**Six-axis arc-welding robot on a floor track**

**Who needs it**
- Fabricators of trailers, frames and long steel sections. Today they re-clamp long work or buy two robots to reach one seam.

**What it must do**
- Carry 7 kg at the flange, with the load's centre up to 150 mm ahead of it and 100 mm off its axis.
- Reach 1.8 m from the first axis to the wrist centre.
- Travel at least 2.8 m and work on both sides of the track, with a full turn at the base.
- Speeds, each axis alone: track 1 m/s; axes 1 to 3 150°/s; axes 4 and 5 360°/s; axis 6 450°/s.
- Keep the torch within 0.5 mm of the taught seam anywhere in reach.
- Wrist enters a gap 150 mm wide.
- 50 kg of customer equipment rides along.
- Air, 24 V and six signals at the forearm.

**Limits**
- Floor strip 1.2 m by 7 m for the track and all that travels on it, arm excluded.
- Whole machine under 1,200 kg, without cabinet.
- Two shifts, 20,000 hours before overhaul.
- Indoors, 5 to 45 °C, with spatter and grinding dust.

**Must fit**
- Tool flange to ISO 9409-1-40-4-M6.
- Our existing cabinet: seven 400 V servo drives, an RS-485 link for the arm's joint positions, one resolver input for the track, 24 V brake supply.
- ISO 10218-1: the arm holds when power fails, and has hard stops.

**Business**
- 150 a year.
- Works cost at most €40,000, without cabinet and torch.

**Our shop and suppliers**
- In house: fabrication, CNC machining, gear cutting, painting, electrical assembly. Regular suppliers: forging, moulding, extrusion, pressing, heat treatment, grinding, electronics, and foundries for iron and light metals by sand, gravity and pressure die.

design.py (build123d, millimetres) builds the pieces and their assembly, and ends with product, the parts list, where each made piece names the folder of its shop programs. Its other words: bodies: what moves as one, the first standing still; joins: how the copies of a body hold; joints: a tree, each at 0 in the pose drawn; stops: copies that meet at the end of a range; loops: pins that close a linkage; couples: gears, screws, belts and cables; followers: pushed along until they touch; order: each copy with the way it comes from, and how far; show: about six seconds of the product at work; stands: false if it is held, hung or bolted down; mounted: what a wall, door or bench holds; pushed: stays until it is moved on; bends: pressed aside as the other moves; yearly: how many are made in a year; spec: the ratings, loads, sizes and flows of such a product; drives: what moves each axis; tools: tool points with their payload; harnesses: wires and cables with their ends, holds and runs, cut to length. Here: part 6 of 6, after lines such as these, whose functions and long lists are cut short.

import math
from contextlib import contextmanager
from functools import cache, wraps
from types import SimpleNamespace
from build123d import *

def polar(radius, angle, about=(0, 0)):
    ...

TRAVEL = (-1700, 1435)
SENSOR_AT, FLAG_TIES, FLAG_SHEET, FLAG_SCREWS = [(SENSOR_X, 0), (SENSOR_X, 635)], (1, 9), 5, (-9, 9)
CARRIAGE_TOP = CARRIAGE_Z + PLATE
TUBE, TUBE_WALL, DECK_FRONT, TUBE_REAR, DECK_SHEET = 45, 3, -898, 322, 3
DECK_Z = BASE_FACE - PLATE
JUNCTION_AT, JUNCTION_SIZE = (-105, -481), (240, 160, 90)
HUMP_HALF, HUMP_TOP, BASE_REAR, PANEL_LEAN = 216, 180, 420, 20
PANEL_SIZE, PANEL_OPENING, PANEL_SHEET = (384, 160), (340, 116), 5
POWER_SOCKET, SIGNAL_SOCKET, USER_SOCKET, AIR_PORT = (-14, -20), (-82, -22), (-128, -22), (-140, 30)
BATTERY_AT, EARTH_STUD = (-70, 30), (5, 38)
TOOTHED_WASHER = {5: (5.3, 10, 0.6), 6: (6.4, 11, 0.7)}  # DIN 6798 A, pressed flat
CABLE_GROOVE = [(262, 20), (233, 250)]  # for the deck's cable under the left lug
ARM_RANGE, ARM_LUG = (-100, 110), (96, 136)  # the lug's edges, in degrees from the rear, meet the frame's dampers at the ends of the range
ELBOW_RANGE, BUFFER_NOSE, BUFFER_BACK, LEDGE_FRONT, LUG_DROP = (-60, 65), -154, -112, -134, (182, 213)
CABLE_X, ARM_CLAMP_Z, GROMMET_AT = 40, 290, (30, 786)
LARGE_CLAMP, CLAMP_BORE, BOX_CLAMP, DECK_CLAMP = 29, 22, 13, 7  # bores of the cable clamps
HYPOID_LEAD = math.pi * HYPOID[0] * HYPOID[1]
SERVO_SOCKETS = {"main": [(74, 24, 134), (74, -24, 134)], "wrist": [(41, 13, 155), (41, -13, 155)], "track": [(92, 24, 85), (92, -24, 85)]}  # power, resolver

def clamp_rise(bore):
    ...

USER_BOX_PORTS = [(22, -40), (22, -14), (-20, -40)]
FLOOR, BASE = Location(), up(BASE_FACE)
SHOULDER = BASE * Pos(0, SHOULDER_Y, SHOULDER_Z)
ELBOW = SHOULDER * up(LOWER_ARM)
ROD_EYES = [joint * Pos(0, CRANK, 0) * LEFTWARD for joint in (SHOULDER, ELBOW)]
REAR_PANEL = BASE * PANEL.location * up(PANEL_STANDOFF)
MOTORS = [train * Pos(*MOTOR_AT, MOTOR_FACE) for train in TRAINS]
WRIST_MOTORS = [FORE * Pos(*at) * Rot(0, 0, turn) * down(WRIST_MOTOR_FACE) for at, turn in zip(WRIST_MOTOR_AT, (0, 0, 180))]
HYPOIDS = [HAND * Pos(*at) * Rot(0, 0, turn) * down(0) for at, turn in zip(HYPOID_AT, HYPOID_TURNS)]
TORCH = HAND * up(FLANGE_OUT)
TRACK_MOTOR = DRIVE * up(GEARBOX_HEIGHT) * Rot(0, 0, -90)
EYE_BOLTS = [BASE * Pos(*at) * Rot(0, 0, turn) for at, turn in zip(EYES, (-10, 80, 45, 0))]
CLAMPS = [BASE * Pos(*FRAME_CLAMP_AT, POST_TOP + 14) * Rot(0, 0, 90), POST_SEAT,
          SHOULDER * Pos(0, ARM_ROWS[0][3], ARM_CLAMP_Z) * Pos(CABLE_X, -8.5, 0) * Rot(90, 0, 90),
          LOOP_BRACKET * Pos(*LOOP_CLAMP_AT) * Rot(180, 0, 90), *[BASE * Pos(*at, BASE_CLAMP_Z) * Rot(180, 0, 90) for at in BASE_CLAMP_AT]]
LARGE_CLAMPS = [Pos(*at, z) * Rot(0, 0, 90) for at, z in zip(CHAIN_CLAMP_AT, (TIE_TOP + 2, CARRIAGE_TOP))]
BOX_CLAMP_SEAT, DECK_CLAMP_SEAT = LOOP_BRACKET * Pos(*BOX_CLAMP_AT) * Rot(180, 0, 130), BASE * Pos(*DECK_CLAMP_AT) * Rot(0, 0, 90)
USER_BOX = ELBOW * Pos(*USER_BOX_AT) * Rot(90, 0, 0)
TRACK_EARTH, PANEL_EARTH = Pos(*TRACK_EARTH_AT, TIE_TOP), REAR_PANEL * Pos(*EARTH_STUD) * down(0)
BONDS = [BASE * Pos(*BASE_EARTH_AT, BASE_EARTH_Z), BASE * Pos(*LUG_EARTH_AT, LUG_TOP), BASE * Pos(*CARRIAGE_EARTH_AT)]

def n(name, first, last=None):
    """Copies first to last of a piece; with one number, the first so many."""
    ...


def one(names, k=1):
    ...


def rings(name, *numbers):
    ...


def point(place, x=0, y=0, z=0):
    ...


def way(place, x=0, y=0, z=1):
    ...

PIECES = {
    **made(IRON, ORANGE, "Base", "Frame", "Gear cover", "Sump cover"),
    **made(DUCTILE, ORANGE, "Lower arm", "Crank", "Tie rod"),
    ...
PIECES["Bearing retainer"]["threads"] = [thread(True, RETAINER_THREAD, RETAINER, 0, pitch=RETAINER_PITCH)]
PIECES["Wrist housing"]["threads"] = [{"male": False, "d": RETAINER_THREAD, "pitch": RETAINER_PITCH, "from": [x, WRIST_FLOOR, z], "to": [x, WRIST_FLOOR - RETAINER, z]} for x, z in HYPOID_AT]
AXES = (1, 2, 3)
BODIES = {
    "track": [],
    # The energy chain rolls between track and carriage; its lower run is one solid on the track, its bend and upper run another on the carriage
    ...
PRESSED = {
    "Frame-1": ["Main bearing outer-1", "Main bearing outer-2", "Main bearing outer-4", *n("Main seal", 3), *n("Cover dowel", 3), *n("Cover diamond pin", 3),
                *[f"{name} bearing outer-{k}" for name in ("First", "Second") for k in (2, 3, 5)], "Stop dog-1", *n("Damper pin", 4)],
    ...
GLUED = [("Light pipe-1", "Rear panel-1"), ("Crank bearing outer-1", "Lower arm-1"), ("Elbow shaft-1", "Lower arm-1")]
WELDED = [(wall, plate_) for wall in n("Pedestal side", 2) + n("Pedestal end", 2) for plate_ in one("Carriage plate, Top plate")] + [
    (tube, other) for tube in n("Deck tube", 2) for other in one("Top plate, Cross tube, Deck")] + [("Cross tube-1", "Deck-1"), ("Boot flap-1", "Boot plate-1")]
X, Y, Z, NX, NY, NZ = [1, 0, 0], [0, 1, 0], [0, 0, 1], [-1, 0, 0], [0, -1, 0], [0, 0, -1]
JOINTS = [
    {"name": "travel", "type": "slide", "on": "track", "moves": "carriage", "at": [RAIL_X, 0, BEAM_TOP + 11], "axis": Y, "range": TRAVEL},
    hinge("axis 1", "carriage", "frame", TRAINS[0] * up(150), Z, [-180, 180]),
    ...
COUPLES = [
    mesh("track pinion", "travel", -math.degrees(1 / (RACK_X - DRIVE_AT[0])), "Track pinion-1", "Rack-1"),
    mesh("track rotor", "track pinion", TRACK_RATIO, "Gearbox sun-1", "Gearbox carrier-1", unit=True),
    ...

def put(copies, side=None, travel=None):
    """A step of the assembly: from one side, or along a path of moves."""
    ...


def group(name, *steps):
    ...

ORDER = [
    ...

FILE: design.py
    *[step for k, side in ((1, X), (2, NX)) for step in (put(f"Elbow seal-{k}", side, 75), put(rings("Elbow", k), side, 70), put(f"Elbow shim-{k}", side, 50),
                                                         put(f"Elbow washer-{k}", side, 50), put(f"Elbow bolt-{k}", side, 70), put(f"Elbow cap-{k}", side, 15))],
    group("tie rod", put("Tie rod-1"), put(rings("Rod", 1, 2), X, 40), put(n("Rod seal", 2), NX, 10)), put("@tie rod", [[25, 0, 0], [0, 400, 0]]),
    put(n("Rod washer", 2), X, 25), put(n("Rod screw", 2), X, 35), put(n("Rod cap", 2), X, 15),
    # wrist
    group("wrist", put("Wrist housing-1"), put("Bridge dowel-1", NZ, 20), put("Cheek shim-1", NX, 120),
          group("cross shaft", put("Cross shaft-1"), put("Hypoid dowel-2", X, 30), put("Mesh shim-2", X, 30), put("Turn hypoid wheel-1", X, 30), put(n("Hypoid screw", 5, 8), X, 30),
                put(rings("Cheek"), X, 15), group("bridge", put("Bearing bridge-1"), put(rings("Drum"), X, 15)), put("@bridge", NX, 25), put("Bevel pinion-1", NX, 20)),
          put("@cross shaft", NX, 115), put("Bridge seal-1", NX, 80),
          group("tilt housing", put("Tilt housing-1"), put("Bevel wheel-1", [[0, -11, 0], [60, 0, 0]]), put(rings("Flange"), NY, 20), put("Flange seal-1", NY, 10),
                put("Bevel spacer-1", Y, 30), put(rings("Heel"), Y, 25), put("Hypoid dowel-1", NX, 30), put(rings("Bridge"), X, 15)),
          put("@tilt housing", NX, 90), put("Tilt seal-1", NX, 45), put("Mesh shim-1", NX, 25), put("Tilt hypoid wheel-1", NX, 25), put(n("Hypoid screw", 4), NX, 25), put(rings("Cover"), NX, 15),
          put("Cover shim-1", NX, 10), put("Wrist cover-1", NX, 25), put(n("Wrist cover screw", 6) + ["Wrist plug-2"], NX, 30), put(one("Wrist cap, Wrist plug"), X, 15),
          put("Flange shaft-1", NY, 100), put(n("Needle bearing", 2), Y, 90),
          *[put(part, Y, 100) for part in one("Heel washer, Heel screw") + n("Heel cap", 2)],
          *[step for k, name in ((1, "Tilt"), (2, "Turn")) for step in (
              group(f"{name} hypoid", put(f"{name} hypoid pinion-1"), put(rings("Hypoid", k), Y, 50), put(f"Side key-{k}", way(HYPOIDS[k - 1], 1, 0, 0), 15)),
              put(f"@{name} hypoid", [[0, 2 * HYPOID_LEAD, 0], [0, 85, 0]]) | {"lead": (-1) ** k * HYPOID_LEAD, "at": point(HYPOIDS[k - 1])})],
          put(n("Bearing retainer", 2), Y, 40), put(one("Tilt side gear, Turn side gear"), Y, 40), put(n("Side washer", 2), Y, 20), put(n("Side screw", 2), Y, 30)),
    put("Wrist dowel-1", NY, 40), put("@wrist", NY, 40), put(n("Wrist screw", 2), [[0, -27, 0], [0, 0, 30]]), put(n("Wrist screw", 3, 4), [[0, -27, 0], [0, 0, -30]]),
    put("Torch dowel-1", NY, 10), put("Torch mount-1", NY, 12), put(n("Torch screw", 4), NY, 70), put("Torch clamp-1", NY, 30), put("Torch bolt-1", Z, 60), put("Torch nut-1", NZ, 15),
    # earth screws, boards and sockets
    put(n("Toothed washer", 2, 4), Z, 190), put(n("Base earth screw", 3), Z, 190),
    group("rear panel", put("Rear panel-1"), put(one("Power socket, Air fitting, Light pipe") + n("Signal socket", 2) + n("Button cap", 6), way(REAR_PANEL), 20),
          put(n("Socket screw", 4), way(REAR_PANEL), 40), put("Panel gasket-1", way(REAR_PANEL, z=-1), 20),
          put(n("Panel sleeve", 6) + n("Board spacer", 8) + one("Battery, Earth washer"), way(REAR_PANEL, z=-1), 20), put(n("Battery screw", 2), way(REAR_PANEL), 35),
          put(one("Brake board, Measuring board, Earth screw"), way(REAR_PANEL, z=-1), 50), put(n("Board screw", 8), way(REAR_PANEL, z=-1), 50)),
    put("@rear panel", [[0, *polar(45, PANEL_LEAN)], [-420, 0, 0]]), put(n("Panel screw", 6), way(REAR_PANEL), 20),
]

# ======== Wiring
# The controller, its fuses and its seven servo drives stand in a cabinet of their own. The robot works behind a fence, so crank, tie rod and rack are open;
# the fence's gate and the stop button cut the drives, and open two monitored contactors in series in the brakes' supply.
# - 400 V, three phases from each drive: 6 A to motors 1 to 3 and the track's, 1.5 A to motors 4 to 6, each with its earth; power socket pins 1 to 24
# - Protective earth: the socket's two earth terminals to the base and to the rear panel, a strap from the base to the carriage, and a lead from the cabinet to the track.
#   Each ring has a screw of its own and a toothed washer, on a face that is masked from the paint, 18 across
# - Brakes, 0.5 A for 1 to 3 and 0.25 A for 4 to 6, through the brake board: 24 V 2.3 A from the contactors on pin 28, and 0 V on pin 27.
#   Pin 26 feeds the release buttons, and is live only while the cabinet's service key is turned
# - 24 V 0.15 A and RS-485: signal socket 1, measuring board, which feeds and reads the six resolvers; without it, 7.2 V from the battery does so in pulses to count the turns
# - The track's brake, resolver and two limit switches go straight to the cabinet, as do the deck's junction box, and signal socket 2 and the air for the forearm box
# A motor cable's screen is crimped in with its earth at both ends; a resolver cable has three twisted pairs, and its screen's drain has a pin on the measuring board
def end(on, by, place, at=(0, 0, 0), out=(0, 0, 1), **more):
    return {"on": on, "by": by, "at": point(place, *at), "out": way(place, *out), **more}


def clamped(copy, place, bore):
    return {"by": copy, "at": point(place, z=clamp_rise(bore)), "along": way(place, 1, 0, 0)}


def past(place, *points):
    return [point(place, *p) for p in points]


def tied(*via):
    return {"via": list(via), "cover": "ties"}


def sleeved(*via):
    return {"via": list(via), "cover": "orange sleeve"}


def cable(kind, d, start, finish, cores=None):
    return {"kind": kind, "d": d, "from": start, "to": finish, **({"cores": [[net, str(a), str(b), colour, amps] for net, a, b, colour, amps in cores]} if cores else {})}


def motor_ends(k, copy, place, kind):
    plugs = ("M12 power 6", "M12 8") if kind == "wrist" else ("M17 6", "M17 8")
    return {f"{name}{k}": end(copy, by, place, at, NZ, keyed="by a marker sleeve with the number of its axis", fitted_in_place=k < 7)
            for name, by, at in zip(("motor", "resolver"), plugs, SERVO_SOCKETS[kind])}


COLOURS = ("white", "brown", "green", "yellow", "grey", "pink", "black")


def phases(k, first, second):
    return [(f"{phase}{k}", first + i, second + i, colour, 1.5 if k in (4, 5, 6) else 6) for i, (phase, colour) in enumerate(zip("UVW", ("brown", "black", "grey")))]


def straight(nets, amps, first=1, second=1):
    return [(net, first + i, second + i, colour, amps) for i, (net, colour) in enumerate(zip(nets.split(), COLOURS))]


def motor_leads(axes, mm2, d, brake_amps):
    """The cables of three motors, and their cores beyond the end of the jackets."""
    cables, wires = [], []
    for i, k in enumerate(axes):
        cores = phases(k, 6 * i + 1, 1) + [("PE", 6 * i + 4, 4, "green-yellow", 0)] + straight(f"BRAKE{k} GND", brake_amps, 6 * i + 5, 5)
        pins = [f"power.{4 * i + pin}" for pin in (1, 2, 3, 4)] + [f"brakes.{2 * i + pin}" for pin in (1, 2)]
        wires += [[net, pin, f"strip.{core}", f"{mm2 if to < 5 else 0.34} mm2 flex 600 V {colour}", amps] for pin, (net, core, to, colour, amps) in zip(pins, cores)]
        cores[4:] = [(*core[:3], f"{core[3]} 0.34 mm2", core[4]) for core in cores[4:]]
        cables += [cable(f"6x{mm2} screened robot cable 600 V", d, "strip", f"motor{k}", cores),
                   cable("7x0.14 screened robot cable", 5.2, "inputs", f"resolver{k}", straight(f"EXC GND SIN{k} MID COS{k} MID GND", 0.03, 7 * i + 1))]
    return cables, wires


def socket_end(copy, at, by, inside, **more):
    return end(copy, by, REAR_PANEL, (*at, PANEL_SHEET + (-16 if inside else 22)), NZ if inside else Z, **more)


def header(by, x, y=0):
    """An end at the back of the power socket."""
    return socket_end("Power socket-1", (POWER_SOCKET[0] + x, POWER_SOCKET[1] + y), by, True, row=way(REAR_PANEL, 0, 1, 0))


def earth_ring(screw, d, place, out):
    return end(screw, f"ring M{d}", place, (0, 0, TOOTHED_WASHER[d][2]), out, row=way(place))


def behind(clamp, by):
    return {"at": point(clamp, -by, 0, clamp_rise(CLAMP_BORE)), "along": Y}


def neck_way(side):
    """Axis 1 is crossed by a free half turn in the base, which winds and unwinds, and by twist in the neck."""
    return past(BASE, *[(side * x, y, z) for x, y, z in ((60, 60, 45), (150, -20, 25), (130, -140, 25), (35, -125, 28), (14, -35, 70), (13, 0, 150), (13, 0, 350))])


def braided(*via):
    return {"via": list(via), "cover": "braid"}


SOCKETS = {"power": ("Power socket-1", POWER_SOCKET), "signal": ("Signal socket-1", SIGNAL_SOCKET), "user": ("Signal socket-2", USER_SOCKET), "air": ("Air fitting-1", AIR_PORT)}
MAIN_CABLES, MAIN_WIRES = motor_leads(AXES, 1.0, 8.1, 0.5)
WRIST_CABLES, WRIST_WIRES = motor_leads((4, 5, 6), 0.5, 7.2, 0.25)
# Each of the arm's two harnesses unplugs at both ends, and no plug behind the rear panel fits another's socket
MAIN_HARNESS = {
    "name": "Axes 1 to 3", "after": "Torch nut-1",
    "ends": {
        "power": header("Mini-Fit 2x6", -10), "brakes": {"board": "Brake board-1", "ref": "J2"}, "inputs": {"board": "Measuring board-1", "ref": "J1"},
        "strip": {"by": "strip", "body": "carriage", **behind(CLAMPS[4], 60)},
        **{name: plug for k in AXES for name, plug in motor_ends(k, f"Main motor box-{k}", MOTORS[k - 1], "main").items()},
    },
    "holds": {"base": clamped("Cable clamp-5", CLAMPS[4], CLAMP_BORE), "fan": behind(CLAMPS[4], 30), "frame": clamped("Cable clamp-1", CLAMPS[0], CLAMP_BORE)},
    "runs": [
        # long enough to be plugged with the rear panel held off
        tied("power", 215, "strip"), tied("brakes", 225, "strip"), ["strip", 30, "fan"], ["inputs", 275, "fan"], ["fan", 30, "base"],
        braided("base", 1000, *neck_way(-1), point(BASE, -24, 25, 400), "frame"),
        *[sleeved("frame", length, *past(BASE, *places), point(MOTORS[k - 1], 125, y, 40), f"{name}{k}")
          for k, lengths, places in ((1, (485, 530), [(-20, 210, 385), (110, 305, 385)]), (2, (700, 745), [(-10, 220, 375), (130, 295, 350), (268, 225, 325), (290, 110, 290)]),
                                     (3, (495, 455), [(-100, 200, 370), (-215, 150, 290)]))
          for name, length, (_, y, _) in zip(("motor", "resolver"), lengths, SERVO_SOCKETS["main"])],
    ],
    "wires": MAIN_WIRES, "cables": MAIN_CABLES,
}

WRIST_HARNESS = {
    "name": "Axes 4 to 6", "after": "Torch nut-1",
    "ends": {
        "power": header("Mini-Fit 2x7", -25), "brakes": {"board": "Brake board-1", "ref": "J3"}, "inputs": {"board": "Measuring board-1", "ref": "J2"},
        "user": socket_end(*SOCKETS["user"], "Micro-Fit 2x4", True), "air": socket_end(*SOCKETS["air"], "fitting", True),
        "strip": {"by": "strip", "body": "carriage", **behind(CLAMPS[5], 60)},
        **{name: plug for k in AXES for name, plug in motor_ends(k + 3, f"Wrist motor box-{k}", WRIST_MOTORS[k - 1], "wrist").items()},
        **{name: end("Forearm box-1", by, USER_BOX, (*at, -10), NZ) for name, by, at in zip(("box_power", "box_signal", "box_air"), ("M12 4", "M12 8", "fitting"), USER_BOX_PORTS)},
    },
    "holds": {**{name: clamped(f"Cable clamp-{k}", CLAMPS[k - 1], CLAMP_BORE) for name, k in (("base", 6), ("post", 2), ("arm", 3), ("elbow", 4))}, "fan": behind(CLAMPS[5], 30),
              "head": {"by": "Grommet-1", "at": point(SHOULDER, GROMMET_AT[0], -8, GROMMET_AT[1]), "along": Y}, "box": clamped("Box clamp-1", BOX_CLAMP_SEAT, BOX_CLAMP)},
    "runs": [
        tied("power", 205, "strip"), tied("brakes", 230, "strip"), ["strip", 30, "fan"], *[[name, length, "fan"] for name, length in (("inputs", 275), ("user", 280), ("air", 285))],
        ["fan", 30, "base"],
        braided("base", 1100, *neck_way(1), "post"),
        # axis 2 in a bow through the fork, axis 3 in a loop behind the elbow
        ["post", 550, *past(SHOULDER, (CABLE_X, 10, -30), (CABLE_X - 10, -40, 120)), "arm"],
        tied("arm", 555, *past(SHOULDER, (CABLE_X, -40, 600), (22, -68, 730)), "head"),
        ["head", 445, *past(ELBOW, (42, 110, -80), (48, 205, -20), (44, 150, 48)), "elbow"],
        *[sleeved("elbow", length, *past(ELBOW, *places), f"{name}{k}")
          for k, lengths, places in ((4, (300, 325), [(80, -8, 78), (98, -25, 150), (55, -5, 200)]), (5, (155, 180), [(82, 2, 80)]), (6, (245, 235), [(-10, 5, 56), (-80, -5, 80)]))
          for name, length in zip(("motor", "resolver"), lengths)],
        tied("elbow", 235, *past(ELBOW, (36, 0, 57), (28, -80, 53)), "box"),
        *[["box", length, name] for name, length in (("box_power", 145), ("box_signal", 150), ("box_air", 205))],
    ],
    "wires": WRIST_WIRES,
    "cables": [*WRIST_CABLES, cable("2x0.75 robot cable", 5.6, "user", "box_power", straight("USER24V USER0V", 2)),
               cable("6x0.14 screened robot cable", 5, "user", "box_signal", straight("IO1 IO2 IO3 IO4 IO5 IO6", 0.1, 3)), cable("PU hose 8x5 blue", 8, "air", "box_air")],
}


def panel_lead(name, start, finish, length, wires):
    """A lead that is fitted to the rear panel on the bench. wires: (net, size and colour, amps), pin to like pin."""
    return {"name": name, "after": "Board screw-1", "ends": {"a": start, "b": finish}, "runs": [["a", length, "b"]],
            "wires": [[net, f"a.{pin}", f"b.{pin}", size, amps] for pin, (net, size, amps) in enumerate(wires, 1)]}


PANEL_LEADS = [
    panel_lead("Battery", end("Battery-1", "lead", REAR_PANEL, (BATTERY_AT[0] + 38, BATTERY_AT[1], -30), X), {"board": "Measuring board-1", "ref": "J8"}, 105,
               [("VBAT", "AWG24 red", 0.05), ("GND", "AWG24 black", 0.05)]),
    panel_lead("Brake supply", header("Mini-Fit 2x2", 6), {"board": "Brake board-1", "ref": "J1"}, 125, [("+24V", "AWG20 red", 2.3), ("GND", "AWG20 blue", 2.3), ("RELEASE", "AWG20 white", 2.3)]),
    panel_lead("Measuring link", socket_end(*SOCKETS["signal"], "Micro-Fit 2x2", True), {"board": "Measuring board-1", "ref": "J7"}, 190,
               [(net, f"AWG24 {colour}", 0.15) for net, colour in zip("+24VS GND A B".split(), COLOURS)]),
    panel_lead("Panel earth", header("ferrule", 22), earth_ring("Earth screw-1", 5, PANEL_EARTH, Y), 85, [("PE", "1.5 mm2 green-yellow", 0)]),
]
BOND_RINGS = [earth_ring(f"Base earth screw-{k}", 6, place, out) for k, (place, out) in enumerate(zip(BONDS, (NY, Y, NX)), 1)]
BOND_LEADS = [{"name": name, "after": "Base earth screw-1", "ends": {"a": start, "b": finish}, "runs": [["a", length, "b"]], "wires": [["PE", "a.1", "b.1", f"{mm2} mm2 flex green-yellow"]]}
              for name, start, finish, length, mm2 in (("Base earth", header("ferrule", 22, -11), BOND_RINGS[0], 190, 2.5), ("Carriage earth", *BOND_RINGS[1:], 100, 4))]
EARTH_LEAD = {
    "name": "Track earth",
    "ends": {"track": earth_ring("Track earth screw-1", 6, TRACK_EARTH, Y), "cabinet": {"by": "open", "at": point(TRACK_EARTH, 35, 160, 6), "out": NY}},
    "runs": [["track", 160, "cabinet"]],
    "wires": [["PE", "track.1", "cabinet.1", "10 mm2 green-yellow"]],
}
TRACK_HARNESS = {
    "name": "Track",
    "ends": {
        "cabinet": {"by": "open", "at": point(LARGE_CLAMPS[0], -32, 0, clamp_rise(LARGE_CLAMP)), "out": Y},
        **{name: socket_end(*SOCKETS[name], by, False, **({} if name == "air" else {"exit": way(REAR_PANEL, 0, -1, 0), "keyed": "by the coding of its insert", "amps": 10 if name == "power" else 7}))
           for name, by in (("power", "heavy-duty 28"), ("signal", "M23 12"), ("user", "M23 12"), ("air", "fitting"))},
        **motor_ends(7, "Track motor-1", TRACK_MOTOR, "track"),
        **{f"limit{k}": end(f"Limit switch-{k}", "lead", FLOOR, (*at, CARRIAGE_TOP + 24)) for k, at in enumerate(SENSOR_AT, 1)},
        "deck": end("Junction box-1", "M12 4", Pos(*JUNCTION_AT, DECK_Z + DECK_SHEET), (-JUNCTION_SIZE[0] / 2 - 10, 40, 30), NX, exit=Y, fitted_in_place=True),
    },
    "holds": {"moving": clamped("Large clamp-2", LARGE_CLAMPS[1], LARGE_CLAMP), "fixed": clamped("Large clamp-1", LARGE_CLAMPS[0], LARGE_CLAMP),
              "side": clamped("Deck clamp-1", DECK_CLAMP_SEAT, DECK_CLAMP), "eye": {"tie": "Eye bolt-1", "at": point(EYE_BOLTS[0], -34, 0, 25), "along": way(EYE_BOLTS[0], *polar(1, 65), 0)}},
    "runs": [
        # the chain holds its cables to its own bend radius; they are laid as a level U between its ends
        ["cabinet", 32, "fixed"], {"via": ["fixed", 4700, "moving"], "chain": True, "in": "Energy chain-1"},
        *[["moving", length, name] for name, length in (("power", 300), ("signal", 320), ("user", 345), ("air", 435), ("motor7", 385), ("resolver7", 330))],
        ["moving", 390, [-110, 520, 190], [-245, 590, 225], "limit2"],
        ["moving", 735, [-150, 420, 170], [-268, 250, 175], [-268, 45, 225], "limit1"],
        ["moving", 520, [30, 490, 175], [160, 430, 215], [234, 385, 320], "side"],
        ["side", 590, *past(BASE, *[(*at, 4.5) for at in CABLE_GROOVE[::-1]], (263, -60, 4), (250, -180, 6)), "eye"],
        ["eye", 560, [170, -322, 348], [60, -328, 332], [-60, -335, 328], [-215, -332, 332], "deck"],
    ],
    "cables": [
        cable("28x1.0 screened chain cable 600 V", 17, "cabinet", "power", [core for k in range(1, 7) for core in phases(k, 3 * k - 2, 3 * k - 2)]
              + [("PE", pin, pin, "green-yellow", 0) for pin in range(19, 26)] + straight("+24V GND RELEASE", 2.3, 26, 26)),
        cable("4x0.25 screened chain cable", 5.2, "cabinet", "signal", straight("+24VS GND A B", 0.2, 29)),
        cable("8x0.5 screened chain cable", 8, "cabinet", "user", straight("USER24V USER0V", 2, 33) + straight("IO1 IO2 IO3 IO4 IO5 IO6", 0.1, 35, 3)),
        cable("PU hose 8x5 blue", 8, "cabinet", "air"),
        cable("6x1.0 screened chain cable 600 V", 9, "cabinet", "motor7", phases(7, 41, 1) + [("PE", 44, 4, "green-yellow", 0)] + straight("BRAKE7 GND", 0.5, 45, 5)),
        cable("6x0.14 screened chain cable", 5, "cabinet", "resolver7", straight("EXC7 EXC7N SIN7 SIN7N COS7 COS7N", 0.03, 47)),
        *[cable("3x0.25 chain cable", 4.2, "cabinet", f"limit{k}", straight(f"+24VS GND LIMIT{k}", 0.02, 50 + 3 * k)) for k in (1, 2)],
        cable("4x0.75 chain cable black", 7, "cabinet", "deck", straight("USER24V USER0V IO7 IO8", 2, 59)),
    ],
}

product = {
    "name": "Six-axis long-arm welding robot on a floor track",
    "yearly": 150,
    "pieces": PIECES,
    "bodies": BODIES,
    "joins": [[part, seat, "press"] for seat, parts in PRESSED.items() for part in parts] + [[*pair, "weld"] for pair in WELDED] + [[*pair, "glue"] for pair in GLUED]
    + [["Torch clamp-1", "Torch mount-1", "clamp"]],
    "joints": JOINTS,
    "loops": [{"between": ["tie rod", "upper arm"], "at": point(ROD_EYES[1]), "axis": X}],
    "couples": COUPLES,
    "followers": [{"joint": "stop pin", "between": ["Stop pin-1", "Stop dog-1"], "pushed": True}],
    "bends": [["Boot-1", "Stop pin-1"]],
    # Both shock absorbers of an end meet the plate, and give 50 mm more; one is named
    "stops": [{"joint": "travel", "at": end, "between": ["Carriage plate-1", f"End buffer-{k}"]} for k, end in zip((1, 3), TRAVEL)]
    + [{"joint": "axis 2", "at": end, "between": ["Lower arm-1", f"Arm damper-{k}"]} for k, end in zip((1, 2), ARM_RANGE)]
    + [{"joint": "axis 3", "at": ELBOW_RANGE[1], "between": ["Upper arm-1", "Arm buffer-1"]}],
    # Motor torque x ratio x efficiency. The ratios are 121 on axes 1 to 3; 42, 45 and 40 on axes 4 to 6; 20, with a pinion of radius 64, on the track
    # The controller limits the current of axis 3 to what the tie rod's pins bear, and that of axis 6 to what its bevel gears bear
    "drives": [
        {"joint": "travel", "by": one("Track motor, Track rotor"), "rated": 2250, "peak": 5000, "speed": 1000, "brake": True},
        *[{"joint": f"axis {k}", "by": one("Main motor, Main rotor", k), "rated": 880, "peak": 1800, "speed": 150, "brake": True} for k in (1, 2)],
        {"joint": "axis 3", "by": one("Main motor, Main rotor", 3), "rated": 880, "peak": 1200, "speed": 150, "brake": True, "with": "axis 2"},
        {"joint": "axis 4", "by": one("Wrist motor, Wrist rotor", 1), "rated": 50, "peak": 110, "speed": 360, "brake": True},
        {"joint": "axis 5", "by": one("Wrist motor, Wrist rotor", 2), "rated": 45, "peak": 80, "speed": 360, "brake": True, "with": "axis 4"},
        {"joint": "axis 6", "by": one("Wrist motor, Wrist rotor", 3), "rated": 10, "peak": 20, "speed": 450, "brake": True, "with": "axis 5"},  # and with axis 4
    ],
    "tools": [{"on": "Flange shaft-1", "at": point(TORCH), "payload_kg": 7}],
    "order": ORDER,
    "harnesses": [MAIN_HARNESS, WRIST_HARNESS, *PANEL_LEADS, *BOND_LEADS, TRACK_HARNESS, EARTH_LEAD],
    "show": [
        {"move": {"travel": -1650, "axis 1": 70, "axis 2": 15, "axis 3": -20, "axis 5": 40}, "seconds": 1.5},
        {"move": {"axis 1": 90, "axis 2": 42, "axis 3": -8, "axis 4": 35, "axis 5": 60, "axis 6": -90}, "seconds": 1},
        {"move": {"travel": 0, "axis 4": -35, "axis 6": 90}, "seconds": 2.5, "steady": True},
        {"move": {"axis 1": 50, "axis 2": -15, "axis 3": 20, "axis 4": 0, "axis 5": -60}, "seconds": 1},
        {"move": {"axis 1": 0, "axis 2": 0, "axis 3": 0, "axis 5": 0, "axis 6": 0}, "seconds": 1},
    ],
    "stands": False,
    "mounted": n("Anchor", 24) + n("Shim", 24),
    "spec": {"grams": 1000000, "mates": [["Flange shaft-1", "PCD 40"]]},
}
